Subject: Cordless tracked pool cleaner, 20,000 a year

Dear all,

We sell pool equipment to private owners and small hotels. They are tired of hoses and floating cables, so we want a cordless tracked robot that scrubs and vacuums the floor, walls and waterline by itself.

It should run two hours on a charge, from the charger we already stock: 25.2 V, 2.6 A, 65 W. It works in chlorinated water down to 4 m, and everything electrical must meet IP68. We expect a travel speed of at least 9 m/min, a water flow of 10 m³/h, and dirt down to 0.2 mm caught. The owner should be able to take out and empty 1.5 litres of debris without tools, up to 1 kg of wet leaves.

One person lifts it out, by hand or with a hook on a 30 mm pole, often with four litres of water still inside. So please stay under 9 kg dry, and within 420 mm wide, 400 mm long and 270 mm high, which is what our carton and shelf take. Children play around pools: a 12 mm test finger must not reach a turning pump blade, even while the debris is being emptied.

Sales plans 20,000 a year. The manufactured cost should be about 180 euros, battery included. Dealers do the repairs, so worn parts must be replaceable with hand tools.

Our plant has machining, sheet metal, welding, plastics moulding and assembly. Our regular suppliers cover castings, extrusions, springs, rubber, turned parts, cut sheet, printed circuits and motors.

Please send us a proposal with the weak points named.

Regards,
Product management

---

**What the pool asks for**

Two cases set the loads. Out of the water, the handle lifts 7.85 kg of machine and 4 kg of water: 11.85 × 9.81 = 116 N, taken as 120 N. In the water, weight hardly matters on the floor but decides everything on a wall. There only friction holds the machine up, so it must weigh just a few newtons submerged.

Water at 4 m presses with 0.039 MPa. Two hours from the battery allow about 75 W, as the pack holds 151 Wh.

**A flooded hull round one dry box**

A sealed hull ahead of the debris bay would measure about 260 × 200 × 170 mm. That is near 9 litres, so the machine would need more than 9 kg just to sink. I let the hull flood and keep battery, board and three motors in one box of about 235 × 109 × 119 mm. A 316 steel plate of 204 × 48 × 4 mm (0.3 kg) lies under the floor and four foam floats sit higher up, so it stays upright.

Dirty water enters a 150 × 25 mm slot in the floor and goes through a basket and its mesh before it reaches the pump. With the pump ahead of the filter, leaves would go through the blades. The basket fills the tail across its width, 222 × 87 mm at its foot, and holds about 1.9 litres. This keeps the length within 400 mm.

The pump stands upright behind the handle, so its jet leaves upward and presses the tracks on. The height limit allows the stack: battery to 78.5 mm above the pool floor, board at 88, pump motor from 103 to 155, outlet at about 224.

**Two motors for tracks and brushes**

A gear motor on the front wheel's axis would sit inside the brush hood, because the two axes are only 43 mm apart. So the wheel carries an internal gear of 60 teeth, module 2. A 17-tooth pinion drives it from behind, and a second 17-tooth gear takes the brush drive from the same ring. Separate brush motors would add two motors and two sealed shafts, which the cost aim rules out. In exchange, a brush turns only when its track does.

The gear motor gives 0.8 N m and 85 rpm at 24 V. At the pack's 21.6 V that is 76.5 rpm, or 21.7 rpm at the wheel. One turn moves the belt 2π × 76.5 = 481 mm, so it travels at 10.4 m/min. The brush tips run at 22 m/min, about twice that, and so scrub.

If a brush takes 0.3 N m, 0.5 × 3.53 / 0.0765 leaves 23 N for each track. Friction gives out long before that.

The board limits the current to 1 A, about 6 N m at the wheel. The teeth then carry 6 / 0.06 = 100 N. Over 7 mm of shared width that is 100 / (7 × 2 × 0.3) = 24 MPa, against acetal's yield of about 60; at the rated 0.8 N m it is 11 MPa. An acetal bearing in the hull wall supports the shaft beside the pinion. Without it the load would hang 39 mm off the gearhead.

**Tracks without a tensioner**

Each TPU loop is moulded 6 mm short and stretched on, 0.7% of its length. With 96 mm² of belt and roughly 20 MPa stiffness that leaves about 13 N in each run. A spring tensioner would hold tension longer, but adds a moving axle on each side.

The wheels turn on acetal bushes over hollow stubs moulded with the chassis. The worst load comes when a brush jams at the current limit: the two gears then push the wheel with up to 210 N, 20 mm outside the hull wall, and bend a stub to 210 × 20 / 810 = 5 MPa. One wheel serves all four corners, so the rear ones carry an unused gear and we pay for one tool.

**Pump and outlet**

A 53 mm impeller of 44 mm pitch turns at 2,800 rpm in a 54.8 mm duct. Without slip it would move 0.044 × 46.7 × 2,052 mm² = 4.2 l/s, or 15.2 m³/h. The target needs 66% of that. The motor supplies 0.13 N m.

The outlet grille has gaps of about 10 mm and comes off only with a screwdriver. A comb with gaps under 10 mm stands all round the duct's mouth.

**Materials and processes at 20,000 a year**

Thermoformed covers would save on tools, but bosses, bearings and hooks would become extra pieces. Injection moulding forms them in one shot. It asks for even walls, mostly 2 to 3.6 mm, draft, and slides for the stubs and side holes.

- Shell, deck, lid, grille, side plates and wheel covers are ASA, for sunlight. Chassis, rear panel, bottom plate and duct are ABS.
- Wheels, gears, bearings and rollers are acetal, which runs wet without grease.
- The dry box, its cover and the impeller are glass-filled PP; basket and basket lid are PP.
- Brush fins and skirts are TPE.
- Brush cores are sawn from extruded PVC tube, which needs no mould.
- Mesh, foam and drain flaps are die cut; ballast and battery strap are stamped.

**Keeping water out**

The cover closes on a 2.9 mm silicone cord in a 2.2 mm groove, squeezed by 24%, with 16 screws. At 4 m the water presses the cover down with about 1 kN, onto its seal. Each shaft passes two lip seals. A relief valve lets gas out if a cell vents, and serves for the leak test.

The button is magnetic and flooded. A sealed 16 mm plunger would feel 7.9 N at 4 m and press itself against a 5 N spring.

**Bought parts and leads**

The charger fixes six cells in series; two in parallel, of 3.5 Ah each, give 21.6 V and 7 Ah, or 151 Wh. Motors, seals, pack, socket, button, lamp and connectors are bought. Motor and battery leads stay in the box. Socket, button and lamp plug into three M8 receptacles with 3, 4 and 5 pins, so none can be swapped. No lead crosses a moving joint.

**Assembly and service**

The box is closed and leak tested alone, then lowered into the chassis. Brushes and bottom plate go on from below, then basket and top. Pinions, bushes, side plates and the wheels with their track follow from each side.

To open it, the dealer prises off the wheel covers and reaches eight shell screws through windows in the wheels. The owner presses a latch, swings the lid 90° and lifts out the basket.

**Check against the brief**

- Size: met, 372 × 358 × 244 mm within 420 × 400 × 270.
- Mass: met, 7.85 kg against 9.
- Charger: met, 6 × 4.2 = 25.2 V when full, and 1.3 A for each cell.
- Speed: 10.4 m/min at nominal voltage. It reaches 9 at about 18.7 V, a nearly empty pack; to be tested there. Below that it is too slow, so the board must end the run or the gearhead turn faster.
- Two hours: met by this sum with a new pack. All drives at their rated current draw 67 W. Cells of 2.3 Ah would hold 99 Wh and give only 1.5 hours, and a slower pump would cost flow. So the pack has 3.5 Ah cells of the same size: 21.6 × 7 = 151 Wh, and 151 / 67 = 2.3 hours. Below 134 Wh, 89% of new, an aged pack falls short; the cell maker must say after how many charges. They are dearer and, above 100 Wh, harder to ship.
- IP68 at 4 m: to be tested; the shaft seals are the risk. The bending of the box's flat walls has to be worked out, and socket, lamp and connectors ordered for that depth.
- Chlorinated water: not shown. Chlorine attacks acetal, so soak and wear tests must settle the grade for wheels, gears and bearings.
- Flow: to be tested.
- Filtration: missed. The mesh is 180 µm, but gaps round the filter add up to an estimated 560 mm² beside 3,700 of intake. Some water passes unfiltered; how much is to be tested. Soft lips must close these gaps to under 0.2 mm, and flaps that open only outward must let out the air under lid and deck, which could otherwise float the machine. Where the lips seat without holding up basket or lid, and where the flaps sit, has to be worked out. How the hull then floods and drains is to be tested.
- Debris: met, 1.9 litres against 1.5. With 1 kg of leaves, the basket lid's hinge and tab carry about 5 N more each; the tab's hold is to be tested.
- Test finger: met at the grille and through the comb, with gaps of about 10 mm at most. A comb only on the side toward the basket would leave a jointed finger the way round its ends. So six ribs stand between each two of the duct's three legs. The widest gap is the one from a leg to the rib beside it, 13.2 − 3.6 = 9.6 mm. The comb may cost some flow.
- Lifting: 120 N puts about 60 N on each of the two screws nearest the handle; the handle itself is to be tested. A jerk can double the load and plastic ages, so handle and screws must hold 3 × 120 = 360 N in that test. Whether your hook fits is open: the gap at the handle's rear edge is 34 mm high, and we need the hook's size.
- Walls and waterline: missed by this estimate, and the weakest point. I estimate 3.2 N submerged weight, of which the 3.5 Ah cells add about 12 × 4 g, or 0.5 N. At 10 m³/h the jet presses with 2.78 kg/s × 1.26 m/s = 3.5 N, so without help from suction the tracks need a friction of 0.91. Wet tile may give only 0.4, which holds 0.4 × 3.5 = 1.4 N. To keep half of that hold in reserve, more foam must carry 3.2 − 0.7 = 2.5 N, which takes about 0.27 litre. Over the brush hood alone it would take 2.5 × 217 / 192 = 2.8 N off the front axle, which carries only about 1.5 N, and lift the nose. So places that keep the machine level and upright have to be worked out. At the waterline, parts that emerge lose their lift, so how high it can climb must be worked out too. The floats must be trimmed in a tank.
- Repair with hand tools: met, as screws, snaps, push fits and circlips hold the worn parts, though changing a brush means taking the wheels off.
- Cost: not costed; parts and assembly must be priced against your 180 euros before release. Shared wheels, geared brushes, sawn cores and moulded-in stubs serve it.

One more point stays open: at full pull the slack run of a track goes limp, and TPU relaxes with age. Tooth jump needs an endurance test; if it occurs, the loop must be moulded shorter or get a tensioner.

The lips, air flaps and added foam called for above are not yet in the model that follows. None may wait until after release.

design.py (build123d, millimetres) builds the pieces and their assembly, and ends with product, the parts list, where each made piece names the folder of its shop programs. Its other words: bodies: what moves as one, the first standing still; joins: how the copies of a body hold; joints: a tree, each at 0 in the pose drawn; after: joints that move first; holds_by: the pair that keeps a setting, or hand, or load; flexible: thin and springy; stops: copies that meet at the end of a range; couples: gears, screws, belts and cables; followers: pushed along until they touch; rolls: how it runs on the floor; springs: their two ends; cables: drawn only; order: each copy with the way it comes from, and how far; show: about six seconds of the product at work; comes_out: pulls right out; along: threaded on before the wire is fixed; limbs: a latch, tab or flap that bends as part of its piece; yearly: how many are made in a year; spec: the ratings, loads, sizes and flows of such a product; drives: what moves each axis; tools: tool points with their payload. Part 1 of 3:

FILE: design.py
"""Cordless tracked pool cleaner. x is to its right, y forward (brush and handle end), z up."""
import functools
import math

from build123d import *


WALL, TUB_WALL, COVER_WALL = 2.5, 3.6, 2.6
DRAFT = 0.75  # degrees, on hidden walls

# Tracks and wheels. Sizes across the body are measured from the centre plane.
AXLE_Y, AXLE_Z = 96, 83
TREAD_R, BELT_R, BELT_INNER_R, BELT_TOOTH_R = 83, 78, 75, 72.5
TRACK_X, TRACK_WIDTH, TRACK_STRETCH = 144, 32, 1.5  # each end of the loop is moulded so much short of its wheel
TRACK_Y = AXLE_Y - TRACK_STRETCH
WHEEL_TEETH, STRAIGHT_RIBS = 35, 14  # one pitch of 13.7 at the middle of the belt, on the wheels and on the straights
TOOTH_ANGLE = 360 / WHEEL_TEETH
WHEEL_X, WEB_X, FLANGE_X, COVER_X, FACE_X = 146, 157, 173, 175.5, 186
RIM_R, RIM_INNER_R = 72.3, 69.8
COVER_R, COVER_FACE_R, PETALS, PETAL_DEPTH = 71.2, 65.5, 5, 6.5
HOOKS, HOOK_R, HOOK_X, BARB = 4, 68.7, 163, 0.7
STUB_D, STUB_END, BUSH_D, BUSH_X = 22, 170, 28, 143.5
ACCESS_R, ACCESS_D, PRY_SLOT = 40, 16, (8, 1.5)
WHEEL_ANGLES = {end: 90 - end * 8.5 * TOOTH_ANGLE for end in (1, -1)}  # front and rear, in mesh with the track
PLATE_HALF_HEIGHT, PLATE_ARC_R, PLATE_FACE_X, PLATE_LEG_Z = 69.5, 76, 185.5, 13

# Gearing: motor pinion and brush gear both run in the front wheel's ring gear
MODULE, RING_TEETH, PINION_TEETH, GEAR_X, GEAR_WIDTH = 2, 60, 17, 148, 8
GEAR_RATIO = RING_TEETH / PINION_TEETH
GEAR_CENTRES = MODULE * (RING_TEETH - PINION_TEETH) / 2
MOTOR_ANGLE, BRUSH_ANGLE = 165, -60
PINION_SEAT_D, PINION_BEARING_D, SHAFT_SLOT = 7, 16.3, 9.4
MOTOR_Y, BRUSH_Y = (AXLE_Y + GEAR_CENTRES * math.cos(math.radians(a)) for a in (MOTOR_ANGLE, BRUSH_ANGLE))
MOTOR_Z, BRUSH_Z = (AXLE_Z + GEAR_CENTRES * math.sin(math.radians(a)) for a in (MOTOR_ANGLE, BRUSH_ANGLE))

# Brushes
BRUSH_R, BRUSH_HUB_R, BRUSH_FINS, RING_LENGTH, BRUSH_RINGS, BRUSH_X = 46.2, 28, 24, 30, 4, 5.5  # the soft fins sweep 0.4 past the tread
CORE_SIDE, CORE_WALL, CORE_CORNER, PLUG_FLANGE, FLOOD_D, FLOOD_R = 40, 2, 6, 2.5, 8, 16
CORE_LENGTH = RING_LENGTH * BRUSH_RINGS
JOURNAL_D, SLEEVE_D, SLEEVE_X, HEX_AF, HEX_DEPTH = 16, 21, 146, 13, 10

# Chassis
SIDE_INNER, SIDE_X, FENDER_X, FENDER_R = 129, 132.5, 142.4, 77
BELLY_Z, FLOOR_Z, TAIL_Z, WAIST_Z, UPSTAND_Z, SEAT_Z = 17, 23, 87.3, 104, 125, 38.6
REAR_WALL_Y, NOSE_Y, HOOD_R = -147, 169.5, 49
INTAKE_Y, INTAKE, THROAT_Z = -82, (150, 25), 52
SHELL_SCREWS, SHELL_SCREW_Z = [end * AXLE_Y + dy for end in (-1, 1) for dy in (-22, 22)], 114
PLATE_SCREWS = [(s * x, y) for s in (1, -1) for x, y in ((118, 10), (75, 8), (38, -120), (112, -120))]
SUPPORT_SCREWS, SUPPORT_TAIL_Y = [(7.5, 56), (-7.5, 56)], 40
SKIRT_Y, SKIRT_PITCH, SKIRT_LENGTH, SKIRT_SIDE = -106.5, 75, 71.5, (119, -64)
SKIRTS = [(k * SKIRT_PITCH, SKIRT_Y, 0) for k in (-1, 0, 1)] + [(s * SKIRT_SIDE[0], SKIRT_SIDE[1], 90) for s in (1, -1)]
BALLAST, BALLAST_Y, BALLAST_PEG = (204, 48, 4), -28, 40

# Rollers and rear vents
ROLLER_WIDTH, SMALL_ROLLER_D, LARGE_ROLLER_D, ROLLER_PIN, ROLLER_PIN_Z = 10, 16, 24, 22, 21.4
FLOOR_ROLLERS = [(x, -123, LARGE_ROLLER_D) for x in (-76, 0, 76)] + [(x, 22, SMALL_ROLLER_D) for x in (-57, 57)]
TAIL_ROLLERS, TAIL_ROLLER_Y, TAIL_ROLLER_Z = (-100.5, -23.5, 23.5, 100.5), -163.5, 71
PANEL_R, PANEL_WALL, PANEL_FOOT_Y = 73, 2.3, -137.5
VENT_X, VENT_WIDTH, VENT_Z, VENT_TEETH, TOOTH_PITCH, TOOTH_WIDTH = 62, 93, (36, 54, 64.5), 6, 16.2, 8
DRAIN_PEGS, DRAIN_PEG_Z, VENT_SCREWS, PANEL_SCREW_Z, PANEL_BOSS = (-17, 0, 17), 62, (-28, 28), 61, (6, 6)
PANEL_SCREWS, PANEL_LUG_Y = [s * VENT_X + dx for s in (-1, 1) for dx in VENT_SCREWS], REAR_WALL_Y - PANEL_BOSS[1]
PANEL_PEG_Z, WELL_Z, BAFFLE_Y = 77, 76.5, -161.2

# Shell, deck and lid: one side profile (y, z) runs through all three
PROFILE = [(-170, 70), (-169.7, 88), (-168.3, 104), (-162.5, 121), (-151, 139.5), (-135, 157), (-115, 173.7), (-96, 186.3), (-72, 198.3),
           (-52, 206.2), (-30, 212.8), (-4, 218), (25, 221.3), (54, 222.7), (82, 222.6), (125, 220), (190, 212)]
NOSE_ROWS = [(90, 173.4, 172, 166), (114, 172.6, 170.5, 163), (138, 167.5, 163.5, 152), (162, 156.5, 151, 138), (186, 141, 133, 117),
             (210, 120, 110, 92), (234, 94, 82, 62)]  # z, then y at the centre, at the corner band and at the side
FLANK_CENTRE, FLANK_R, FLANK_X, FLANK_LEAN, SHELL_BLEND = (40, -30), 254, 132.5, 0.19, 2.5
OPENING_X, LEDGE_X, LEDGE_DROP, LEDGE_UNDER, SEAM_Y = 129, 118, 2.7, 5, -30
DECK_FRONT, DECK_CORNER = 103, (112, 93)
BULKHEAD_X = 116
RIDGE_ROWS = [(-36, 83, 0.1, 0), (-6, 81, 3.6, 0), (26, 78, 7.3, 1), (52, 77, 10.2, 2.5), (72, 76, 11.8, 4), (84, 76, 10.2, 4), (96, 76, 3, 2.5), (108, 76, 0.1, 0)]  # y, half width, height, crown
TROUGH_ROWS = [(-34, 60, 206, 1.95), (-12, 56.5, 208.6, 1.4), (10, 53.5, 209.2, 0.9), (32, 51, 205.5, 0.55), (54, 48.5, 198, 0.38), (76, 47, 195, 0.32)]  # y, half width, floor, spread of the walls
HANDLE_Y, TUNNEL_Y, TUNNEL_Z, HANDLE_LIP_Z, HANDLE_BLEND, TROUGH_BLEND = 72, 62, 194, 228, 2, 4
GROOVE_ROWS = [(0, 89.7, 91, 94.5, 0.9, 1.7), (0.2, 80.3, 83.3, 91, 1.2, 3.6), (0.4, 72, 76.3, 86.5, 1.5, 5), (0.6, 64.5, 69.8, 81.5, 1.9, 5.9),
               (0.8, 58, 64.2, 77, 2.2, 6.3), (1, 52.5, 59.6, 72.5, 2.4, 6.4)]  # share of the way up; x of panel, groove, shoulder; depth of panel, groove
DECK_SCREWS = [(s * x, y, z) for s in (1, -1) for x, y, z in ((118, -14, 203), (118, 28, 208), (70, 85, 211))]
CONTROL_X, CONTROL_Y, SOCKET_SEAT_Z, BUTTON_SEAT_Z, SOCKET_D, BUTTON_D, BEZEL = 101, 64, 223.5, 227, 20, 22, 2.2
SWITCH_FLOOD_D, SWITCH_FLOOD_Z = 1.5, -7.5  # a cross hole below the nut floods and drains the room under the button
LAMP_Y, LAMP_Z, LAMP_WINDOW, LAMP_TILT = 171.3, 124, (10, 20), 11
HINGE_Y, HINGE_Z, LID_HALF, LID_OPEN = -166.3, 91, 128.5, 90
STOP_ARM, STOP_THICK, KNUCKLE_X, GUSSET_X = 30, 4.2, 114.5, 117.1
POCKET_HALF, POCKET_REAR, POCKET_Z, SEAM_GAP = 53.5, (39.5, -71), 174, 0.35
LATCH_FRONT, LATCH_REAR, LATCH_TOP, LATCH_TURN = -32.5, -46, 209.6, 10
LATCH_Y, LATCH_Z, EAR_X, PADDLE, PADDLE_Z, CATCH_Y, CATCH_Z, CATCH_HALF = -48.5, 195, 48.6, 2.2, 176.5, -28.7, 181, 6
SPRING_D, SPRING_WIRE, SPRING_COILS, SPRING_FREE, SPRING_FITTED, SPRING_AT = 6.4, 0.6, 6, 15, 11.3, (16, -37.8, POCKET_Z)
PLUNGER_X, PLUNGER_Y, PLUNGER_D, PLUNGER_LENGTH, PLUNGER_PIN, PLUNGER_STROKE = 123.5, -44, 6, 15, 3, 3

# Pump
PUMP_Y, GRILLE_D, GRILLE_Z, GRILLE_TILT, GRILLE_BARS, GRILLE_RINGS = 8, 64, 223.5, 9, 6, (4.6, 16.2)
DUCT_D, DUCT_BORE, DUCT_Z, DUCT_LEG_R, DUCT_LEGS = 59.2, 54.8, (176, 208), 41, (-25, 90, 205)
GRILLE_FOOT_Z, VANE_Z, CUP_Z, DUCT_KEY, GUARD_RIBS = 196, 202, 211.5, 2.4, 6
IMPELLER_D, IMPELLER_Z, IMPELLER_PITCH, BLADES, BLADE_SWEEP, PUMP_SHAFT_D, IMPELLER_SEAT_D = 53, 182, 44, 3, 96, 6, 5.5

# Sealed drive box
BOX_Z, BOX_TOP, BOX_WALL, BOX_HALF, BOX_REAR, BOX_FRONT, BOX_CORNER = 36, 155, 3.5, 117.5, -29, 80, 10
BOX_FLANGE, BOX_COVER, GASKET_D, GROOVE = 11, 4, 2.9, (3.7, 2.2)
MOTOR_FACE_X, MOTOR_D, MOTOR_LENGTH, MOTOR_PCD, DRIVE_SHAFT_D = 113, 36, 88, 28, 8
PUMP_MOTOR_D, PUMP_MOTOR_LENGTH, PUMP_PCD, SEAL_WIDTH, DRIVE_SEAL_D, PUMP_SEAL_D = 48, 52, 32, 4, 16, 14
BOX_POSTS, BOX_FEET = ([(s * x, y) for s in (1, -1) for y in ys] for x, ys in ((77, (-16.5, 24.5)), (98, (-12, 30))))
COVER_SCREWS = [(x, y) for x in (-100, -52, 0, 52, 100) for y in (BOX_REAR - 7, BOX_FRONT + 7)] + [(s * (BOX_HALF + 7), y) for s in (1, -1) for y in (-7, 33, 73)]
RECEPTACLES = {"Charge": (-88, 10), "Button": (88, 10), "Lamp": (88, 56)}
RECEPTACLE_BACK, PLUG_TOP, VALVE, PROBES = 10, 35, (-46, 60), [(-76, 58), (-96, 58)]
BATTERY, BATTERY_Y, STRAP_X, STRAP = (134, 56, 39), 4, 74, (162, 24, 1.5)
BATTERY_TOP = BOX_Z + BOX_WALL + BATTERY[2]
STRAP_Z, BOARD_Z, BOARD = BATTERY_TOP + 2, 88, (166, 52, 1.6)

# Filter basket
BASKET_Y, BASKET, BASKET_WALL, BASKET_DRAFT, BASKET_CORNER = -92.5, (222, 87), 2, 1.25, 8
BASKET_TOP, BASKET_SLOPE, COLLAR_Z, MESH = 146, 21, 64, 0.5
BASKET_GRIP = (51, 33.4, 8)  # half length, height, depth of the bar; the shut lid stands 1 mm over it and holds the basket down
BASKET_HINGE_Y, BASKET_HINGE_X, BASKET_KNUCKLE, BASKET_OPEN, BASKET_LIFT = 50.2, 80, (6.2, 7.85), 259, 190  # knuckle: diameter, length
BASKET_LID, BASKET_SKIRT, TAB, TAB_REACH, TAB_TURN, LUG_HALF = 2.4, (1.8, 6), (30, 1.8), 23.5, 6.5, 7.5  # skirt: thickness, depth; tab: width, thickness
COLLAR_ROWS = [(SEAT_Z, 6.3), (45.5, 2.25), (THROAT_Z + 0.3, 2.15)]  # z, and how far the funnel lies outside the intake's bore
FLAP_PEGS, FLAP_PEG_Y, FLAP_RIBS, FLAP_RIB_PITCH, FLAP_RIB = (-55, 0, 55), INTAKE_Y + 22, 11, 15, (1.8, 31.5, 4)

# Flaps, floats and pads
DRAIN_FLAP, INLET_FLAP, FLOAT, BATTERY_PAD, TOP_MESH = (88, 28, 1), (160, 45, 1), (98, 56, 12), (120, 24, 3), (208, 79)
# With hull and brush cores flooded, four closed-cell floats, two on the brush hood and two beside the basket, leave 1.5 N on the front axle and 1.7 on the rear
NOSE_FLOAT, SIDE_FLOAT = (74, 121), (-83, 92)  # x, y; y, z
SHEET_CORNER, FLAP_HOLE, DRAIN_FLAP_Z, INLET_FLAP_HOLES = 3, 3.2, 53.5, 17
DRAIN_FLAP_HOLES = [(x, DRAIN_PEG_Z - DRAIN_FLAP_Z, FLAP_HOLE) for x in DRAIN_PEGS] + [(x, PANEL_SCREW_Z - DRAIN_FLAP_Z, PANEL_BOSS[0] + 0.3) for x in VENT_SCREWS]

SIDE_LEAN = 0.55  # degrees, inside the tub
PILOT, CLEAR = 2.8, 3.9  # holes for 3.5 mm thread-forming screws
SMALL_PILOT, SMALL_CLEAR = 2.35, 3.3  # and for 2.9 mm ones
X, Y, Z = Vector(1, 0, 0), Vector(0, 1, 0), Vector(0, 0, 1)
CUT, KEEP = Mode.SUBTRACT, Mode.INTERSECT


# ---------------------------------------------------------------- tools for drafted and lofted features
def tan(degrees):
    return math.tan(math.radians(degrees))


def polar(r, degrees):
    return r * math.cos(math.radians(degrees)), r * math.sin(math.radians(degrees))


def row_at(rows, value):
    """The row of a table for a value of its first column."""
    a, b = next(((a, b) for a, b in zip(rows, rows[1:]) if value <= b[0]), rows[-2:])
    return [u + (v - u) * (value - a[0]) / (b[0] - a[0]) for u, v in zip(a[1:], b[1:])]


def outline(points, plane=Plane.XY):
    """A closed outline on a plane. A third number blends that corner over this length."""
    spots = [plane.from_local_coords((p[0], p[1], 0)) for p in points]
    ends = []
    for k, (p, spot) in enumerate(zip(points, spots)):
        blend = p[2] if len(p) > 2 else 0
        ends.append([spot + (n - spot).normalized() * min(blend, 0.45 * (n - spot).length) for n in (spots[k - 1], spots[(k + 1) % len(spots)])])
    edges = []
    for k, (a, b) in enumerate(ends):
        if (a - b).length > 1e-6:
            edges.append(Edge.make_bezier(a, spots[k], b))
        edges.append(Edge.make_line(b, ends[(k + 1) % len(ends)][0]))
    return Wire(edges)


def mirrored(points):
    """The right half of an outline, followed by its left half."""
    return [*points, *((-p[0], *p[1:]) for p in reversed(points) if p[0])]


def rounded(plane, length, width, r):
    """A rectangle with round corners, centred on a plane."""
    a, b = length / 2 - r, width / 2 - r
    if r <= 0:
        return outline([(length / 2, width / 2), (-length / 2, width / 2), (-length / 2, -width / 2), (length / 2, -width / 2)], plane)
    arcs = [[plane.from_local_coords((s * a + polar(r, 90 * k + t)[0], u * b + polar(r, 90 * k + t)[1], 0)) for t in (0, 45, 90)]
            for k, (s, u) in enumerate(((1, 1), (-1, 1), (-1, -1), (1, -1)))]
    return Wire([e for k, arc in enumerate(arcs) for e in (Edge.make_three_point_arc(*arc), Edge.make_line(arc[2], arcs[(k + 1) % 4][0]))])


def facing(at, way=Z):
    """A plane through a point; its x is the product's x, or y where it faces along x."""
    return Plane(at, x_dir=Y if abs(Vector(way).X) > 0.9 else X, z_dir=way)


def pad(at, way, length, width, depth, r=0, draft=DRAFT):
    """A drafted block or pocket that narrows from its root along way."""
    plane, lean = facing(at, way), depth * tan(draft)
    return Solid.make_loft([rounded(plane, length, width, r), rounded(plane.offset(depth), length - 2 * lean, width - 2 * lean, r and max(r - lean, 0.2))], True)


def boss(at, way, d, depth, draft=DRAFT):
    """A drafted round boss or pocket that narrows from its root along way."""
    if not draft:
        return Solid.make_cylinder(d / 2, depth, facing(at, way))
    return Solid.make_cone(d / 2, d / 2 - depth * tan(draft), depth, facing(at, way))


def bore(at, way, d, depth):
    return boss(at, way, d, depth, 0)


def pilot(at, way, depth, d=PILOT):
    """A cored hole for a thread-forming screw."""
    return boss(at, way, d + 0.1, depth, 0.55)


def block(x0, x1, y0, y1, z0, z1):
    return Solid.make_box(abs(x1 - x0), abs(y1 - y0), abs(z1 - z0), Plane((min(x0, x1), min(y0, y1), min(z0, z1))))


def above(z, size=400):
    return block(-size, size, -size, size, z, z + size)


def below(z, size=400):
    return block(-size, size, -size, size, z - size, z)


def across(points, x0=-200, x1=200):
    """A side outline (y, z), extruded across the body."""
    return Solid.extrude(Face(outline(points, Plane.YZ.offset(x0))), X * (x1 - x0))


def spun(points, angle=360):
    """A half section (r, z), revolved about z; a part of a turn lies evenly about +x."""
    return Solid.revolve(Face(outline(points, Plane.XZ)), angle, Axis.Z).rotate(Axis.Z, -angle / 2 if angle < 360 else 0)


def around(shape, count, start=0):
    return [shape.rotate(Axis.Z, start + k * 360 / count) for k in range(count)]


def both(*shapes):
    """Features of the right side, and their mirror images on the left."""
    return [*shapes, *(s.mirror(Plane.YZ) for s in shapes)]


def gear_outline(teeth, tip, root, backlash):
    """Involute teeth of 20 degrees; one tooth lies on +x."""
    pitch = MODULE * teeth / 2
    base = pitch * math.cos(math.radians(20))
    involute = lambda r: math.degrees(math.sqrt(r * r - base * base) / base - math.acos(base / r))
    half = lambda r: math.degrees((math.pi * MODULE / 2 - backlash) / 2 / pitch) + involute(pitch) - involute(max(r, base))
    foot, step, edges = max(root, base), 360 / teeth, []
    radii = (foot, (foot + tip) / 2, tip)
    for k in range(teeth):
        up, down = ([polar(r, k * step + s * half(r)) for r in radii] for s in (-1, 1))
        start, end, following = (polar(root, k * step + a) for a in (-half(root), half(root), step - half(root)))
        edges += [Edge.make_three_point_arc(*up), Edge.make_line(up[2], down[2]), Edge.make_three_point_arc(*down[::-1]), Edge.make_line(end, following)]
        if root < base:
            edges += [Edge.make_line(start, up[0]), Edge.make_line(down[0], end)]
    return Face(Wire.combine(edges)[0])


# ---------------------------------------------------------------- the skin; w is the depth under the outer surface
@functools.cache
def profile(w=0.0):
    curve = Edge.make_spline([(0, y, z) for y, z in PROFILE])
    return Edge.make_spline([curve @ (k / 32) - X.cross(curve % (k / 32)) * w for k in range(33)])


@functools.cache
def profile_heights(w):
    return [(p.Y, p.Z) for p in (profile(w) @ (k / 200) for k in range(40, 201))]


def profile_z(y, w=0.0):
    return row_at(profile_heights(w), y)[0]


@functools.cache
def vault(w=0.0, half=160):
    """All that lies under the side profile."""
    top = profile(w)
    corners = [top @ 1, Vector(0, (top @ 1).Y, 60), Vector(0, (top @ 0).Y, 60), top @ 0]
    side = Face(Wire([top, *(Edge.make_line(a, b) for a, b in zip(corners, corners[1:]))]))
    return Solid.extrude(side.translate(X * -half), X * 2 * half)


def nose(w):
    """The crowned front with its corner bands."""
    sections = []
    for k, (z, *ys) in enumerate(NOSE_ROWS):
        a, b = NOSE_ROWS[max(k - 1, 0)], NOSE_ROWS[min(k + 1, len(NOSE_ROWS) - 1)]
        centre, band, side = (y - w * math.hypot(1, (b[i] - a[i]) / (b[0] - a[0]), s) for i, y, s in zip((1, 2, 3), ys, (0, 0.3, 0.6)))
        corners = [(-118, band, z), (-148, side, z), (-148, -190, z), (148, -190, z), (148, side, z), (118, band, z)]
        sections.append(Wire([Edge.make_three_point_arc(corners[-1], (0, centre, z), corners[0]), *(Edge.make_line(p, q) for p, q in zip(corners, corners[1:]))]))
    return Solid.make_loft(sections)


def flanks(w):
    """The sides lean in toward the top edge, as a flat cone about an axis across the body."""
    x = lambda r: FLANK_X - w + (FLANK_R - r) * FLANK_LEAN
    cone = spun([(0, -x(180)), (180, -x(180)), (330, -x(330)), (330, x(330)), (180, x(180)), (0, x(180))])
    return Plane((0, *FLANK_CENTRE), x_dir=-Z, z_dir=X) * cone


def fenders(w, inner):
    """The arches over the rear wheels."""
    r = FENDER_R - w
    side = Face(rounded(Plane.YZ.offset(inner).shift_origin((inner, -AXLE_Y + 60, AXLE_Z - 20)), 120 + 2 * r, 40 + 2 * r, r))
    return both(Solid.extrude(side, X * (150 - inner)))


def tunnel(w):
    """The way for the hand under the handle."""
    half, spread = TROUGH_ROWS[-1][1] + 0.75 * w, TROUGH_ROWS[-1][3]
    section = mirrored([(half, TUNNEL_Z - w, 4 + w / 2), (half + 50 * spread, TUNNEL_Z + 50 - w)])
    return Solid.extrude(Face(outline(section, Plane.XZ.offset(-TUNNEL_Y + 20))), Y * 140)


@functools.cache
def shell_body(w, top):
    half = lambda z: FENDER_X - w - (z - TAIL_Z) * tan(0.6)
    width = Solid.extrude(Face(outline(mirrored([(half(70), 70), (half(240), 240)]), Plane.XZ.offset(200))), Y * 400)
    middle = lambda edge: edge @ 0.5
    with BuildPart() as body:
        add(vault(top))
        add(flanks(w).fuse(*fenders(w, LEDGE_X)) if w else flanks(w), mode=KEEP)
        if not w:
            fillet(body.edges().filter_by(lambda e: middle(e).Z > 180 and 125 < abs(middle(e).X) < 140), SHELL_BLEND + 0.5)
        add(nose(w), mode=KEEP)
        add(block(-145, 145, -200, 200, 0, 250), mode=KEEP)
        if not w:
            fillet(body.edges().filter_by(lambda e: middle(e).Y > 80 and middle(e).Z > 165 and e.length < 260), SHELL_BLEND)
        add(fenders(w, OPENING_X - 1 + 1.4 * w))
        add(width, mode=KEEP)
    return body.part


def deck_plan(gap, rear):
    """The deck's outline from above, as a tall prism."""
    x, (cx, cy), front = OPENING_X - gap, DECK_CORNER, DECK_FRONT - gap
    a, b, corner = Vector(x, cy - 17, 0), Vector(cx, cy - gap, 0), Vector(x, cy - gap - 3.6, 0)
    flip = lambda p: Vector(-p.X, p.Y, 0)
    edges = [Edge.make_line((x, rear), a), Edge.make_bezier(a, corner, b), Edge.make_three_point_arc(b, (0, front), flip(b)),
             Edge.make_bezier(flip(b), flip(corner), flip(a)), Edge.make_line(flip(a), (-x, rear)), Edge.make_line((-x, rear), (x, rear))]
    return Solid.extrude(Face(Wire(edges)).translate(Z * 65), Z * 200)


def ridge(w):
    """The deck's top: flat shoulders, and a ridge that rises to the handle."""
    sections = []
    for y in range(-36, 109, 12):
        half, height, crown = row_at(RIDGE_ROWS, y)
        fall = (row_at(RIDGE_ROWS, y + 6)[1] - row_at(RIDGE_ROWS, y - 6)[1]) / 12
        edge, shift = profile_z(y, w), w * height / 36
        top = edge + height - w * (math.hypot(1, fall) - 1) * min(height, 1)
        points = mirrored([(140, 170), (140, edge), (93 - shift, edge, 7), (half - shift, top, 3), (0, top + crown * 1.4, 33)])
        sections.append(outline(points, Plane.XZ.offset(-y)))
    return Solid.make_loft(sections)


def trough(w):
    """The recess between the ridges, which runs down into the tunnel."""
    sections = []
    for y, half, floor, spread in TROUGH_ROWS:
        half, rise = half + w * (math.hypot(1, spread) - spread), profile_z(y) + 16 - floor + 8 * (y > 20)
        sections.append(outline(mirrored([(half, floor - w, 1.5 + (y + 34) / 44), (half + rise * spread, floor + rise - w)]), Plane.XZ.offset(-y)))
    end = HANDLE_Y + 1.05 * w
    return Solid.make_loft(sections) & across([(-40, 180), (end - 9, 180), (end + 2, 250), (-40, 250)])


def mound(w):
    """The plateau round the outlet."""
    def plan(z, spread):
        side, front = spread - 1.3 * w, 0.36 * spread - 1.1 * w
        return outline(mirrored([(57 + side, -50), (43 + side, 30 + 0.3 * front, 3), (0, 49 + front, 17)]), Plane.XY.offset(z))
    crown = Face(Wire([Edge.make_three_point_arc((-80, -45, 206.2 - w), (-80, PUMP_Y, 219 - w), (-80, 70, 226 - w)),
                       *Wire.make_polygon([(-80, 70, 226 - w), (-80, 70, 180), (-80, -45, 180), (-80, -45, 206.2 - w)], False).edges()]))
    return Solid.make_loft([plan(192 - w, 25), plan(228, -2.5)], True) & Solid.extrude(crown, X * 160)


@functools.cache
def deck_body(w):
    with BuildPart() as body:
        add(ridge(w))
        add(trough(w), mode=CUT)
        if not w:
            # blends in the trough's front corners and along the handle's grip
            at_handle = lambda edge: abs((edge @ 0.5).Y - HANDLE_Y) < 8 and abs((edge @ 0.5).X) < 66
            fillet(body.edges().filter_by(lambda e: at_handle(e) and abs((e @ 1 - e @ 0).Z) > 15), TROUGH_BLEND)
            fillet(body.edges().filter_by(at_handle).sort_by(Axis.Z)[-1], HANDLE_BLEND)
        add(mound(w))
        # seats of the charging socket and the button
        add([boss((s * CONTROL_X, CONTROL_Y, seat - w), Z, 29 + 2 * w, 20, -10) for s, seat in ((-1, SOCKET_SEAT_Z), (1, BUTTON_SEAT_Z))], mode=CUT)
        add([boss((s * CONTROL_X, CONTROL_Y, 214), Z, 34 - 2 * w, seat - w - 214, 3) for s, seat in ((-1, SOCKET_SEAT_Z), (1, BUTTON_SEAT_Z))])
    return body.part


def lid_recess(w):
    """The sunk centre panel of the lid and the grooves beside it."""
    sections = []
    for share, panel, groove, shoulder, sunk, depth in GROOVE_ROWS:
        t = 0.104 + share * 0.395 - (w / 480 if share == 0 else 0)
        plane = Plane(profile() @ t, x_dir=X, z_dir=-(profile() % t))
        reach = (shoulder - groove) / depth
        points = mirrored([(panel - 0.3 * w, -sunk - w), (groove, -depth - 1.2 * w), (shoulder + 2 * reach + 0.2 * w, 2 - w), (shoulder + 2 * reach + 0.2 * w, 6)])
        sections.append(outline(points, plane))
    return Solid.make_loft(sections)


def lid_pocket(w):
    """The finger pocket under the latch."""
    def plan(z):
        s = w + (z - 206) * tan(1.5)
        return outline(mirrored([(POCKET_HALF + s, -20), (POCKET_HALF + s, -45 - 0.26 * s, 2), (POCKET_REAR[0] + 0.6 * s, POCKET_REAR[1] - s, 3)]), Plane.XY.offset(z))
    return Solid.make_loft([plan(POCKET_Z - w), plan(220)], True)


@functools.cache
def lid_body(w):
    with BuildPart() as body:
        add(vault(w))
        add(lid_recess(w), mode=CUT)
        add(lid_pocket(w), mode=CUT)
    return body.part


def under_shell():
    """All that lies below the joint between shell and chassis."""
    return across([(-260, TAIL_Z), (-158, TAIL_Z), (-148, WAIST_Z), (260, WAIST_Z), (260, -60), (-260, -60)], -260, 260)


def shell_holes():
    """Screw and hinge pin holes in the right side of the shell."""
    return [bore((137, y, z), X, d, 30) for y, z, d in [(y, SHELL_SCREW_Z, CLEAR) for y in SHELL_SCREWS] + [(HINGE_Y, HINGE_Z, 3.4)]]


def lamp_window():
    return pad((0, 176, LAMP_Z), -Y, *LAMP_WINDOW, 12, 3, 1)


def hinge_room():
    return across([(-170.2, 80), (-169.95, HINGE_Z + 1), (-168.2, 99), (-140, 99), (-139, 80)], -137, 137)


def plunger_seat():
    """Where the collar of the right plunger lies, just under the ledge's top."""
    return Vector(PLUNGER_X, PLUNGER_Y, round(profile_z(PLUNGER_Y, LEDGE_DROP) - 2.8, 1))


def make_shell():
    with BuildPart() as shell:
        add(shell_body(0, 0))
        add(tunnel(0), mode=CUT)
        add(shell_body(WALL, LEDGE_UNDER) - tunnel(WALL), mode=CUT)
        add(under_shell(), mode=CUT)
        # opening for basket and pump; a ledge stays for the lid and the deck
        opening = mirrored([(LEDGE_X, -200), (LEDGE_X, 84, 8), (82, 84, 4), (82, TUNNEL_Y, 4)])
        add(Solid.extrude(Face(outline(opening, Plane.XY.offset(80))), Z * 170), mode=CUT)
        add(hinge_room(), mode=CUT)
        add([boss((x, y, z - WALL), Z, 12.6, 25, -1) for x, y, z in DECK_SCREWS])
        add(both(boss(plunger_seat() - Z * 8, Z, PLUNGER_D + 4.3, 14, -1)))
        add(deck_plan(0, -200) - vault(LEDGE_DROP), mode=CUT)
        add([boss((x, y, z), Z, 8, 25, -1) for x, y, z in DECK_SCREWS], mode=CUT)
        add([bore((x, y, z - 5), Z, CLEAR, 6) for x, y, z in DECK_SCREWS], mode=CUT)
        add(both(bore(plunger_seat() - Z * 9, Z, PLUNGER_D - 0.08, 10), boss(plunger_seat(), Z, PLUNGER_D + 1.4, 8, -1)), mode=CUT)
        add([*both(*shell_holes()), lamp_window()], mode=CUT)
    return shell.part


def under_handle():
    """What the deck leaves open under its handle."""
    return Solid.make_loft([outline(mirrored([(66, 180), (66, 220.2), (55, 220.2), (52, HANDLE_LIP_Z, 4)]), Plane.XZ.offset(-y)) for y in (TUNNEL_Y - 0.3, HANDLE_Y + 9)], True)


def catch_face():
    """Where hook and catch bear. It faces the latch's pivot, so that a pull on the lid can't open it."""
    return Plane((0, CATCH_Y, CATCH_Z), x_dir=X, z_dir=(0, LATCH_Y - CATCH_Y, LATCH_Z - CATCH_Z))


def bulkhead():
    """It shuts the lid's finger pocket and grooves off from the pump. The top of its notch is the latch's catch"""
    low = POCKET_Z - WALL
    face = outline(mirrored([(POCKET_HALF + 3.5, low - 1), (POCKET_HALF + 4.2, 197), (76, 203), (BULKHEAD_X, 210.2), (BULKHEAD_X, 220)]), Plane.XZ.offset(40))
    wall = pad((0, CATCH_Y, low), Z, 2 * BULKHEAD_X + 4, 1.7, 44, 0, -0.6) & Solid.extrude(Face(face), Y * 20)
    notch = pad((0, CATCH_Y, low - 1), Z, 2 * CATCH_HALF + 1.2, 10, 15) - (above(CATCH_Z - 0.6) & catch_face() * above(0))
    return wall - notch


def make_deck():
    with BuildPart() as deck:
        add(deck_body(0))
        add(deck_body(WALL), mode=CUT)
        add(below(185), mode=CUT)
        add(under_handle(), mode=CUT)
        # screw bosses and the handle's rib
        hidden = [boss((x, y, z), Z, 7, 30, -0.6) for x, y, z in DECK_SCREWS]
        hidden += [pad((0, 86, 225.5), Z, 110, 1.6, 16, 0, -0.6)]
        add(Compound(hidden) & deck_body(WALL / 2))
        add(bulkhead() - (above(200) - deck_body(WALL / 2)))
        # bulkheads shut the hollow handle, so that the pump draws no water through it
        add(Compound(both(pad((58.5, 85, 220.4), Z, 1.5, 32, 22, 0, -0.6))) & deck_body(WALL / 3))
        add(deck_plan(0.3, SEAM_Y), mode=KEEP)
        # the bezel round the button
        add(Pos(CONTROL_X, CONTROL_Y, BUTTON_SEAT_Z) * spun([(14, -1), (16.3, -1), (16.2, BEZEL, 1), (14.1, BEZEL, 0.8)]))
        add([pilot((x, y, z), Z, profile_z(y, WALL) - z + 7 * (abs(x) < 80)) for x, y, z in DECK_SCREWS], mode=CUT)
        add(boss((0, PUMP_Y, 200), Z, GRILLE_D + 0.5, 30, -0.6), mode=CUT)
        add([bore((s * CONTROL_X, CONTROL_Y, 205), Z, d + 0.3, 30) for s, d in ((-1, SOCKET_D), (1, BUTTON_D))], mode=CUT)
    return deck.part


def stop_arm():
    """With the lid wide open, its tip bears on the back of the shell's ledge: 40 N on the lid's edge is 80 N there. A gusset beside the ledge leads the load up into the lid."""
    ledge = row_at([(p.Z, p.Y) for p in (profile(LEDGE_UNDER) @ (k / 200) for k in range(60))], HINGE_Z + STOP_ARM)[0] - HINGE_Y
    under = [(STOP_ARM, -ledge - 2.5), (STOP_ARM - 1.5, -ledge - STOP_THICK), (13, -ledge - STOP_THICK), (4.6, -8.4), (0.4, -2.6)]
    arm, gusset = ([(HINGE_Y + y, HINGE_Z + z) for y, z in top + under]
                   for top in ([(0, 2), (3, 0.8), (7, -4.8), (14.5, -ledge), (STOP_ARM, -ledge)], [(-2, 0), (-2, 70), (STOP_ARM + 0.8, 70)]))
    taper = Solid.extrude(Face(outline([(KNUCKLE_X + 0.7, 75), (GUSSET_X, 75), (GUSSET_X, 165), (KNUCKLE_X - 0.2, 165)], Plane.XZ.offset(200))), Y * 100)
    return across(arm, GUSSET_X - 1, LID_HALF) + (across(gusset) & taper & vault(WALL / 2))


def make_lid():
    front = lambda z: (SEAM_Y - SEAM_GAP + (210 - z) * tan(0.6), z)
    with BuildPart() as lid:
        add(lid_body(0))
        add(lid_body(WALL), mode=CUT)
        add(across([(-180, 101), (HINGE_Y - 1.2, HINGE_Z - 3.2), front(HINGE_Z - 3.2), front(230), (-180, 230)], -LID_HALF, LID_HALF), mode=KEEP)
        # hinge knuckles, latch bearings, the spring's peg and the latch's stops
        bearing = across([(LATCH_Y - 3.3, LATCH_Z - 3.3, 2.5), (LATCH_Y + 3.3, LATCH_Z - 3.3, 2.5), (LATCH_Y + 3.45, 210), (LATCH_Y - 3.45, 210)], EAR_X + 2, EAR_X + 7.4)
        add(both(boss((KNUCKLE_X + 0.7, HINGE_Y, HINGE_Z), X, 6.2, LID_HALF - KNUCKLE_X - 0.7, 0.6), stop_arm(), bearing & lid_body(WALL / 3)))
        add(boss(Vector(SPRING_AT) - Z, Z, SPRING_D - 2 * SPRING_WIRE - 0.7, 8.5, 2))
        add(both(pad((32, LATCH_FRONT + 0.95, POCKET_Z - 1), Z, 12, 1.9, 5.5, 0, 0)))
        add(both(bore((KNUCKLE_X - 1, HINGE_Y, HINGE_Z), X, 3.3, 16), bore((EAR_X, LATCH_Y, LATCH_Z), X, 2.95, 8)), mode=CUT)
    return lid.part


def latch_ear_hole():
    return bore((EAR_X - 4, LATCH_Y, LATCH_Z), X, 3.2, 30)


def make_latch():
    """A bar that turns about pins 9 mm behind its middle. Pressed with about 9 N, it draws its hook from under the deck's catch."""
    half, back, lip = POCKET_HALF - 1.3, LATCH_FRONT - PADDLE, LATCH_TOP - 4.3
    spring_x, spring_y, shelf = *SPRING_AT[:2], POCKET_Z + SPRING_FITTED
    with BuildPart() as latch:
        add(across([(LATCH_FRONT, PADDLE_Z), (LATCH_FRONT, LATCH_TOP, 1), (-42, LATCH_TOP - 1.5, 3), (LATCH_REAR, lip + 0.9), (LATCH_REAR, lip + 0.15), (back, lip), (back, PADDLE_Z)], -half, half))
        add(Solid.extrude(Face(outline(mirrored([(half + 0.1, -26), (half - 0.2, -42, 2), (half - 6, LATCH_REAR + 0.6, 4), (0, LATCH_REAR - 0.4, 20)]), Plane.XY.offset(170))), Z * 50), mode=KEEP)
        # ears, the hook, and the spring's notch and shelf
        ear = across([(back + 1, LATCH_Z - 6), (back + 1, LATCH_Z + 8), (LATCH_Y - 3.6, LATCH_Z + 2.9, 3), (LATCH_Y - 3.6, LATCH_Z - 2.9, 3)])
        add(both(ear & pad((EAR_X - 1.4, back + 1, LATCH_Z), -Y, 2.8, 30, 20, 0, 0.55)))
        root, tip = (tuple(catch_face().from_local_coords((0, along, -0.3)))[1:] for along in (-1.5, 1.3))
        add(across([(LATCH_FRONT, PADDLE_Z), (tip[0] + 0.6, PADDLE_Z + 1.5, 0.8), (tip[0] + 0.6, tip[1] - 0.4), tip, root, (LATCH_FRONT, root[1])], -CATCH_HALF, CATCH_HALF))
        add(block(spring_x - 5.5, spring_x + 5.5, back + 1, spring_y - SPRING_D / 2 - 0.6, shelf, shelf + PADDLE))
        add([block(spring_x - SPRING_D / 2 - 0.4, spring_x + SPRING_D / 2 + 0.4, back - 1, LATCH_FRONT + 1, POCKET_Z, shelf), *both(latch_ear_hole())], mode=CUT)
    return latch.part


def grille_top(drop=0.0):
    return Plane((0, 0, GRILLE_Z - drop), x_dir=X, z_dir=(0, -math.sin(math.radians(GRILLE_TILT)), math.cos(math.radians(GRILLE_TILT))))


def key_slot():
    """The grille's slot for the duct's key"""
    return pad((GRILLE_D / 2, 0, GRILLE_FOOT_Z), Z, 8, DUCT_KEY + 1, VANE_Z - GRILLE_FOOT_Z + 0.5, 0, 3)


def make_grille():
    """Built about the pump's axis. One screw, sunk in its middle ring, holds it on the duct; with that out it lifts off. No opening passes a 12 mm finger."""
    r, low, (cup, ring) = GRILLE_D / 2, GRILLE_FOOT_Z, GRILLE_RINGS
    inner = DUCT_D / 2 + 0.2
    with BuildPart() as grille:
        add(spun([(ring + 0.35, 205), (ring, 235), (ring + 1.8, 235), (ring + 1.45, 205)]))
        add(around(pad((17.5, 0, 235), -Z, 24.2, 1.8, 30, 0, 0.6), GRILLE_BARS, 45))
        add(grille_top(5) * below(0), mode=CUT)
        add(spun([(CLEAR / 2, CUP_Z), (cup + 1.4, CUP_Z), (cup + 1.9, 235), (cup + 0.2, 235), (cup - 0.3, CUP_Z + 2.2), (CLEAR / 2, CUP_Z + 2.2)]))
        add(spun([(inner + 0.5, low), (r + 0.05, low), (r - 0.35, 235), (inner - 2.3, 235), (inner - 2, DUCT_Z[1]), (inner, DUCT_Z[1]), (inner + 0.12, low + 0.6)]))
        add(grille_top() * above(0), mode=CUT)
        top = [e for e in grille.faces().sort_by(SortBy.AREA).filter_by(grille_top())[-1].outer_wire().edges()]
        fillet(top, 1.8)
        add(key_slot(), mode=CUT)
    return grille.part


# ---------------------------------------------------------------- tracks and wheels; z of these pieces is the product's x
def track_stations():
    """Place and outward direction of each tread rib. The odd count of teeth shifts the lower run by half a pitch."""
    arcs = [(end * TRACK_Y, 90 - end * k * TOOTH_ANGLE) for end in (1, -1) for k in range(WHEEL_TEETH // 2 + 1)]
    runs = [(TRACK_Y * (2 * k / STRAIGHT_RIBS - 1), 90) for k in range(1, STRAIGHT_RIBS)] + [(TRACK_Y * ((2 * k + 1) / STRAIGHT_RIBS - 1), -90) for k in range(STRAIGHT_RIBS)]
    return [Location((x, 0, 0), angle) for x, angle in arcs + runs]


def make_track():
    """Drawn as moulded, 6 mm shorter than the way round its wheels. In TPU of 95 Shore A that leaves over 10 N in each run, and the rated 33 N stretch a run by a fifth of a pitch."""
    outer = TRACK_X + TRACK_WIDTH
    rib = outline([(BELT_R - 0.5, -2.8), (TREAD_R, -1.3), (TREAD_R, 1.3), (BELT_R - 0.5, 2.8)], Plane.XY.offset(TRACK_X))
    bevel = Plane((BELT_R + 0.2, 0, outer), x_dir=Y, z_dir=(0.4, 0, 1)) * above(0, 20)
    with BuildPart() as track:
        with BuildSketch(Plane.XY.offset(TRACK_X)):
            SlotCenterToCenter(2 * TRACK_Y, 2 * BELT_R)
            SlotCenterToCenter(2 * TRACK_Y, 2 * BELT_INNER_R, mode=CUT)
        extrude(amount=TRACK_WIDTH)
        tread = Solid.extrude(Face(rib), Z * TRACK_WIDTH) - bevel
        tooth = Solid.extrude(Face(outline([(BELT_TOOTH_R, -1.8), (BELT_INNER_R + 0.5, -3), (BELT_INNER_R + 0.5, 3), (BELT_TOOTH_R, 1.8)], Plane.XY.offset(TRACK_X))), Z * (FLANGE_X - 0.4 - TRACK_X))
        add([station * feature for station in track_stations() for feature in (tread, tooth)])
    return track.part


def petal(w):
    """One pocket of a wheel cover, on +x."""
    def plan(points, z):
        grown = [(x + w * 0.6 * (x - 39) / math.hypot(x - 39, y), y + w * 0.6 * y / math.hypot(x - 39, y), blend) for x, y, blend in points]
        return outline([*grown, *((x, -y, b) for x, y, b in reversed(grown) if y)], Plane.XY.offset(z - w))
    floor = [(20.5, 0, 6), (29, 12.8, 7), (49, 13.6, 7), (54.8, 0, 6)]
    mouth = [(4.5, 0, 11), (32, 21.6, 13), (59, 15.5, 6), (64.2, 0, 7)]
    return Solid.make_loft([plan(floor, FACE_X - PETAL_DEPTH), plan(mouth, FACE_X + 0.4)], True)


def spoke_slot(w):
    """The tapered slot between two petals, on +x."""
    def plan(r, half, depth):
        return outline([(-half, FACE_X + 0.2 - w), (-half + 0.7 * depth + 0.2, FACE_X - depth - w), (half - 0.7 * depth - 0.2, FACE_X - depth - w), (half, FACE_X + 0.2 - w)], Plane.YZ.offset(r))
    return Solid.make_loft([plan(31, 2.6, -0.1), plan(56.5, 7.2 + w / 3, 3), plan(59.8 + w / 3, 5.6 + w / 3, -0.1)], True)


@functools.cache
def cover_body(w):
    with BuildPart() as body:
        add(spun([(0, COVER_X), (COVER_R - w, COVER_X), (COVER_R - 0.3 - w, FACE_X - 4.2 - 0.4 * w, 1), (COVER_FACE_R - 0.35 * w, FACE_X - w, 1), (0, FACE_X - w)]))
        add(around(petal(w), PETALS), mode=CUT)
        add(around(spoke_slot(w), PETALS, 180 / PETALS), mode=CUT)
    return body.part


def make_wheel_cover():
    with BuildPart() as cover:
        add(cover_body(0))
        add(cover_body(COVER_WALL), mode=CUT)
        # snap hooks with return faces at 45 degrees: prised at the wheel's slot, each slides off its catch at about 15 N
        hook = [(HOOK_R - 1.6, HOOK_X - 3.4), (HOOK_R - 0.3, HOOK_X - 3.4), (HOOK_R + BARB, HOOK_X - BARB - 0.4), (HOOK_R + BARB, HOOK_X - BARB + 0.2), (HOOK_R, HOOK_X + 0.2),
                (HOOK_R, COVER_X), (HOOK_R + 1, COVER_X), (HOOK_R + 1, FACE_X - 4.8), (HOOK_R - 1.9, FACE_X - 2.9)]
        add(around(spun(hook, 8), HOOKS))
        # the key that makes it turn with the wheel
        add(block(HOOK_R - 0.5, BELT_INNER_R - TRACK_STRETCH - 0.3, -2.4, 2.4, FLANGE_X + 0.7, COVER_X + 1))
    return cover.part


def hook_window():
    return spun([(HOOK_R - 2.6, WEB_X - 1), (RIM_INNER_R - 0.1, WEB_X - 1), (RIM_INNER_R - 0.1, HOOK_X + 0.1), (HOOK_R - 2.6, HOOK_X + 0.1)], 11)


def make_wheel():
    """One wheel serves all four corners."""
    web_top, hub, ring = WEB_X + 3.4, BUSH_D / 2 + 0.2, MODULE * RING_TEETH / 2
    def toothed(z, less):
        corners = ((RIM_R, -3.1), (BELT_INNER_R, -2), (BELT_INNER_R, 2), (RIM_R, 3.1))
        return outline([polar(r - less, k * TOOTH_ANGLE + a - math.copysign(less * 0.5, a)) for k in range(WHEEL_TEETH) for r, a in corners], Plane.XY.offset(z))
    with BuildPart() as wheel:
        add(Solid.make_loft([toothed(WHEEL_X, 0.3), toothed(FLANGE_X, 0)], True))
        add(bore((0, 0, FLANGE_X), Z, 2 * BELT_INNER_R - 0.5, COVER_X - FLANGE_X))
        add(spun([(hub + 2.6, WHEEL_X), (RIM_INNER_R + 0.05, WHEEL_X), (RIM_INNER_R - 0.1, WEB_X), (hub + 2.9, WEB_X)]), mode=CUT)
        add(spun([(hub + 2.6, web_top), (RIM_INNER_R - 0.1, web_top), (RIM_INNER_R + 0.1, COVER_X), (0, COVER_X), (0, STUB_END - 0.3), (hub + 2.3, STUB_END - 0.3)]), mode=CUT)
        add(spun([(0, WHEEL_X), (hub + 0.6, WHEEL_X), (hub, WHEEL_X + 0.8), (hub - 0.22, STUB_END), (0, STUB_END)]), mode=CUT)
        with BuildSketch(Plane.XY.offset(WEB_X)):
            Circle(ring + 5)
            add(gear_outline(RING_TEETH, ring + 1.25 * MODULE, ring - 0.8 * MODULE, -0.15), mode=CUT)
        extrude(amount=-GEAR_WIDTH)
        add(around(pad((43.3, 0, web_top - 0.5), Z, 54.6, 2.2, 9), 8, 22.5))
        add(around(spun([(HOOK_R + 0.15, HOOK_X + 0.1), (RIM_INNER_R + 0.5, HOOK_X + 0.1), (RIM_INNER_R + 0.5, HOOK_X + 3.4), (HOOK_R + 0.15, HOOK_X + 0.9)], 9), HOOKS))
        add(around(hook_window(), HOOKS), mode=CUT)
        add(block(RIM_INNER_R - 1, BELT_INNER_R + 1, -2.6, 2.6, FLANGE_X + 0.5, COVER_X), mode=CUT)
        # a slot for a blade under the cover's rim, and windows through which a driver reaches the shell's screws with the tracks on
        add(block(-PRY_SLOT[0] / 2, PRY_SLOT[0] / 2, -RIM_INNER_R + 1, -BELT_INNER_R - 1, COVER_X - PRY_SLOT[1], COVER_X), mode=CUT)
        add(around(bore((ACCESS_R, 0, WEB_X - 1), Z, ACCESS_D, 5), 4, 45), mode=CUT)
    return wheel.part


@functools.cache
def plate_body(w):
    """The waisted plate between the wheels: two raised crescents and a barrelled field."""
    def waist(z, half_height, centre, r):
        x = centre - math.sqrt(r * r - half_height ** 2)
        p = lambda a, b: Vector(a, b, z)
        return Wire([Edge.make_three_point_arc(p(x, -half_height), p(centre - r, 0), p(x, half_height)), Edge.make_line(p(x, half_height), p(-x, half_height)),
                     Edge.make_three_point_arc(p(-x, half_height), p(r - centre, 0), p(-x, -half_height)), Edge.make_line(p(-x, -half_height), p(x, -half_height))])
    low, top = FLANGE_X, PLATE_FACE_X - w
    barrel = Solid.make_cylinder(480 - w, 200, Plane((-100, 0, PLATE_FACE_X - 0.4 - 480), x_dir=-Z, z_dir=X))
    field = Solid.make_loft([waist(PLATE_FACE_X - 8 - w, 76, 114, 108 - w / 2), waist(PLATE_FACE_X + 1 - w, 76, 114, 99.5 - w / 2)], True) - barrel
    return Solid.make_loft([waist(low, PLATE_HALF_HEIGHT - w, AXLE_Y, PLATE_ARC_R + w), waist(top, PLATE_HALF_HEIGHT - w - 0.25, AXLE_Y, PLATE_ARC_R + w + 0.25)], True) - field


def plate_notch():
    """Where the chassis wall sits behind a clip's barb."""
    return block(-12, 12, PLATE_LEG_Z + 1, PLATE_LEG_Z + 80, SIDE_INNER + 0.3, SIDE_X)


def make_side_plate():
    with BuildPart() as plate:
        add(plate_body(0))
        add(plate_body(WALL), mode=CUT)
        # two ribbed clips reach through the chassis wall
        tip, root = SIDE_INNER - 3.5, PLATE_FACE_X - 1.8
        rows = [(tip, 8.4, -0.6, 0.6), (SIDE_INNER - 0.3, 8.5, -0.7, 1.7), (root, 9.1, -1.3, 2.3)]
        leg = Solid.make_loft([outline([(-h, PLATE_LEG_Z + a), (h, PLATE_LEG_Z + a), (h, PLATE_LEG_Z + b), (-h, PLATE_LEG_Z + b)], Plane.XY.offset(z)) for z, h, a, b in rows], True)
        leg = leg.fuse(*(pad((x, PLATE_LEG_Z - 2.6, SIDE_X), Z, 1.2, 5, root - SIDE_X, 0, -0.55) for x in (-5.5, 5.5))) - plate_notch()
        add([leg, leg.rotate(Axis.Z, 180)])
    return plate.part


# ---------------------------------------------------------------- chassis
def side_outline(w, x):
    """The chassis from the side, w inside its rim."""
    r = FENDER_R - w
    p = lambda y, z: Vector(x, y, z)
    on_arc = lambda side, z: p(side * (AXLE_Y + math.sqrt(r * r - (z - AXLE_Z) ** 2)), z)
    low, tail, top = BELLY_Z + w, TAIL_Z - w, WAIST_Z - w
    line = [on_arc(1, top), p(-148 + 0.56 * w, top), p(-158 + 0.56 * w, tail), on_arc(-1, tail)]
    return Wire([Edge.make_three_point_arc(line[-1], on_arc(-1, 50), on_arc(-1, low)), Edge.make_line(on_arc(-1, low), on_arc(1, low)),
                 Edge.make_three_point_arc(on_arc(1, low), on_arc(1, 60), line[0]), *(Edge.make_line(a, b) for a, b in zip(line, line[1:]))])


def side_taper(low_half, high_half):
    return Solid.extrude(Face(outline(mirrored([(low_half, 10), (high_half, 130)]), Plane.XZ.offset(200))), Y * 400)

@functools.cache
def brush_bay(w):
    """The hood over the brushes, and the room under the floor."""
    r = HOOD_R + w
    p = lambda y, z: Vector(-150, y, z)
    back, top = p(BRUSH_Y + polar(r, 179)[0], BRUSH_Z + polar(r, 179)[1]), p(BRUSH_Y, BRUSH_Z + r)
    corners = [top, p(200, top.Z), p(200, 0), p(-200, 0), p(-200, FLOOR_Z + w), p(back.Y - 0.4, FLOOR_Z + w), back]
    side = Wire([Edge.make_three_point_arc(back, p(BRUSH_Y + polar(r, 135)[0], BRUSH_Z + polar(r, 135)[1]), top), *(Edge.make_line(a, b) for a, b in zip(corners, corners[1:]))])
    return Solid.extrude(Face(side), X * 300)


def tub_room():
    y = REAR_WALL_Y + TUB_WALL
    side = [(y - 0.4, 130), (y + 0.5, 39), (-130, FLOOR_Z + TUB_WALL), (NOSE_Y - 3.2, FLOOR_Z + TUB_WALL), (NOSE_Y - 2.2, 130)]
    return (across(side) & side_taper(SIDE_INNER, SIDE_INNER + 120 * tan(SIDE_LEAN))) - brush_bay(TUB_WALL)


def tail_bay():
    """The room of the rear panel, behind the tub."""
    taper = Solid.extrude(Face(outline(mirrored([(SIDE_INNER + 0.6, -180), (SIDE_INNER, -115)]))), Z * 140)
    return across([(-180, 135), (REAR_WALL_Y, 135), (REAR_WALL_Y, 38), (-131, FLOOR_Z), (-131, 5), (-180, 5)]) & taper


def roller_arch(x, y, d, w):
    return pad((x, y, FLOOR_Z), Z, ROLLER_WIDTH + 3.6 + 2 * w, d + 3 + 2 * w, ROLLER_PIN_Z + d / 2 + 1.6 + w - FLOOR_Z, 0, 1.5)


def intake(w, z0, z1):
    """The intake's outline, w outside its bore."""
    return pad((0, INTAKE_Y, z0), Z, INTAKE[0] + 2 * w, INTAKE[1] + 2 * w, z1 - z0, 8 + w)


def intake_wall(rows):
    """A loft through the intake's outline; each row is a height, and how far it lies outside the bore."""
    return Solid.make_loft([rounded(facing((0, INTAKE_Y, z)), INTAKE[0] + 2 * w, INTAKE[1] + 2 * w, 8 + w) for z, w in rows], True)


def side_holes():
    """Through the right wall: screw and pin holes, the seats of the brush and pinion bearings, the motor shaft's slot and the clip windows."""
    holes = [bore((126, y, SHELL_SCREW_Z), X, PILOT, 15) for y in SHELL_SCREWS] + [bore((126, HINGE_Y, HINGE_Z), X, 2.95, 15)]
    holes += [boss((SLEEVE_X, BRUSH_Y, BRUSH_Z), -X, SLEEVE_D, 20, 0.55), pad((SLEEVE_X, BRUSH_Y, BRUSH_Z + SLEEVE_D / 2 + 1), -X, 3.2, 6, 3)]
    holes += [boss((FENDER_X, MOTOR_Y, MOTOR_Z), -X, PINION_BEARING_D, 16, 0.55), pad((FENDER_X, MOTOR_Y, MOTOR_Z + 20), -X, SHAFT_SLOT, 40, 16, 0, 0.55),
              across([(MOTOR_Y, UPSTAND_Z - 16), (MOTOR_Y + 9, UPSTAND_Z + 2), (MOTOR_Y - 9, UPSTAND_Z + 2)], 126.4, FENDER_X)]
    holes += [block(126, SIDE_X + 1, -8.8, 8.8, AXLE_Z + s * (PLATE_LEG_Z - 1.6), AXLE_Z + s * (PLATE_LEG_Z + 1.05)) for s in (1, -1)]
    return holes


def chassis_side_features():
    """Wheel stubs, bearing seats, screw bosses and hinge ear of the right side: what is added, and what is cut."""
    wall, length = SIDE_X - 1, STUB_END - SIDE_X + 1
    added = [boss((wall, s * AXLE_Y, AXLE_Z), X, STUB_D + 0.7, length, 0.55) for s in (1, -1)]
    added += [boss((wall, s * AXLE_Y + dy, AXLE_Z + dz), X, 4, BUSH_X - wall) for s in (1, -1) for dy, dz in (polar(12.6, a) for a in (45, 135, 225, 315))]
    added += [boss((wall, BRUSH_Y, BRUSH_Z), X, SLEEVE_D + 5.6, SLEEVE_X - wall), boss((wall, MOTOR_Y, MOTOR_Z), X, PINION_BEARING_D + 5.4, FENDER_X - wall) & below(WAIST_Z - 1)]
    added += [boss((wall, y, SHELL_SCREW_Z), X, 7.6, FENDER_X - WALL - 0.4 - wall) for y in SHELL_SCREWS]
    added += [boss((SIDE_INNER + 0.6, HINGE_Y, HINGE_Z), X, 7, 9.8, 0.55)]
    cut = side_holes()
    for s in (1, -1):
        end = (STUB_END, s * AXLE_Y, AXLE_Z)
        root = (SIDE_X + 1, s * AXLE_Y, AXLE_Z)
        inside = boss(root, X, 9.2, 40, 0.55).fuse(pad(root, X, 30, 2.1, 40, 0, 0.55), pad(root, X, 2.1, 30, 40, 0, 0.55))
        cut += [boss(end, -X, STUB_D - 4.6, STUB_END - SIDE_X - 1, 0.55) - inside, boss(end, -X, 3.5, STUB_END - SIDE_X - 1, 0.55), pad((STUB_END, s * AXLE_Y + 7.07, AXLE_Z + 7.07), -X, 4, 4, 3)]
    return added, cut


def drain_holes():
    """Drain windows, the pilot holes of the rear panel's screws, and the notches in which the lid's stop arms swing."""
    windows = [pad((s * VENT_X + dx, REAR_WALL_Y - 1, 50), Y, 24, 13, 6, 2) for s in (1, -1) for dx in (-28, 0, 28)]
    notches = both(block(KNUCKLE_X - 0.8, SIDE_INNER + 0.25, REAR_WALL_Y - 1, REAR_WALL_Y + 5, WELL_Z, UPSTAND_Z + 1))
    return windows + notches + [bore((x, PANEL_LUG_Y, PANEL_SCREW_Z), Y, SMALL_PILOT, PANEL_BOSS[1] + 5) for x in PANEL_SCREWS]


def basket_guides():
    """Ramps that lead the basket to within 1 mm of its place before its collar meets the throat."""
    def rib(points, x, thick):
        return across(points, x - 5, x + 5) & pad((x, 0, FLOOR_Z), Z, thick, 400, UPSTAND_Z - FLOOR_Z, 0, 0.55)
    floor, front, rear, side = FLOOR_Z + TUB_WALL - 1, BASKET_Y + BASKET[1] / 2 + 0.5, BASKET_Y - BASKET[1] / 2 - 0.5, BASKET[0] / 2 + 0.5
    ribs = [rib([(front - 11.5, floor), (front - 11.3, SEAT_Z), (front, SEAT_Z), (front + 0.3, SEAT_Z + 6), (front + 8, 68), (front + 10, 68), (front + 10.6, floor)], x, 2.6) for x in (35, 98)]
    ribs += [rib([(REAR_WALL_Y + 2.5, 38), (rear + 0.2, 30), (rear - 1.6, 112), (REAR_WALL_Y + 3.2, 123), (REAR_WALL_Y + 2.5, 123)], 20, 3.2)]
    ribs += [Pos(Y=BASKET_Y) * Rot(Z=-90) * rib([(side - 0.2, floor), (side + 0.2, SEAT_Z + 6), (side + 7, 62), (SIDE_INNER + 1.5, 62), (SIDE_INNER + 1.5, floor)], 0, 2.6)]
    return both(*ribs)


def flap_peg(neck):
    """A soft flap is buttoned over its head."""
    return spun([(0, -1), (1.7, -1), (1.7, neck), (1.92, neck), (1.92, neck + 0.6), (1.2, neck + 2), (0, neck + 2)])
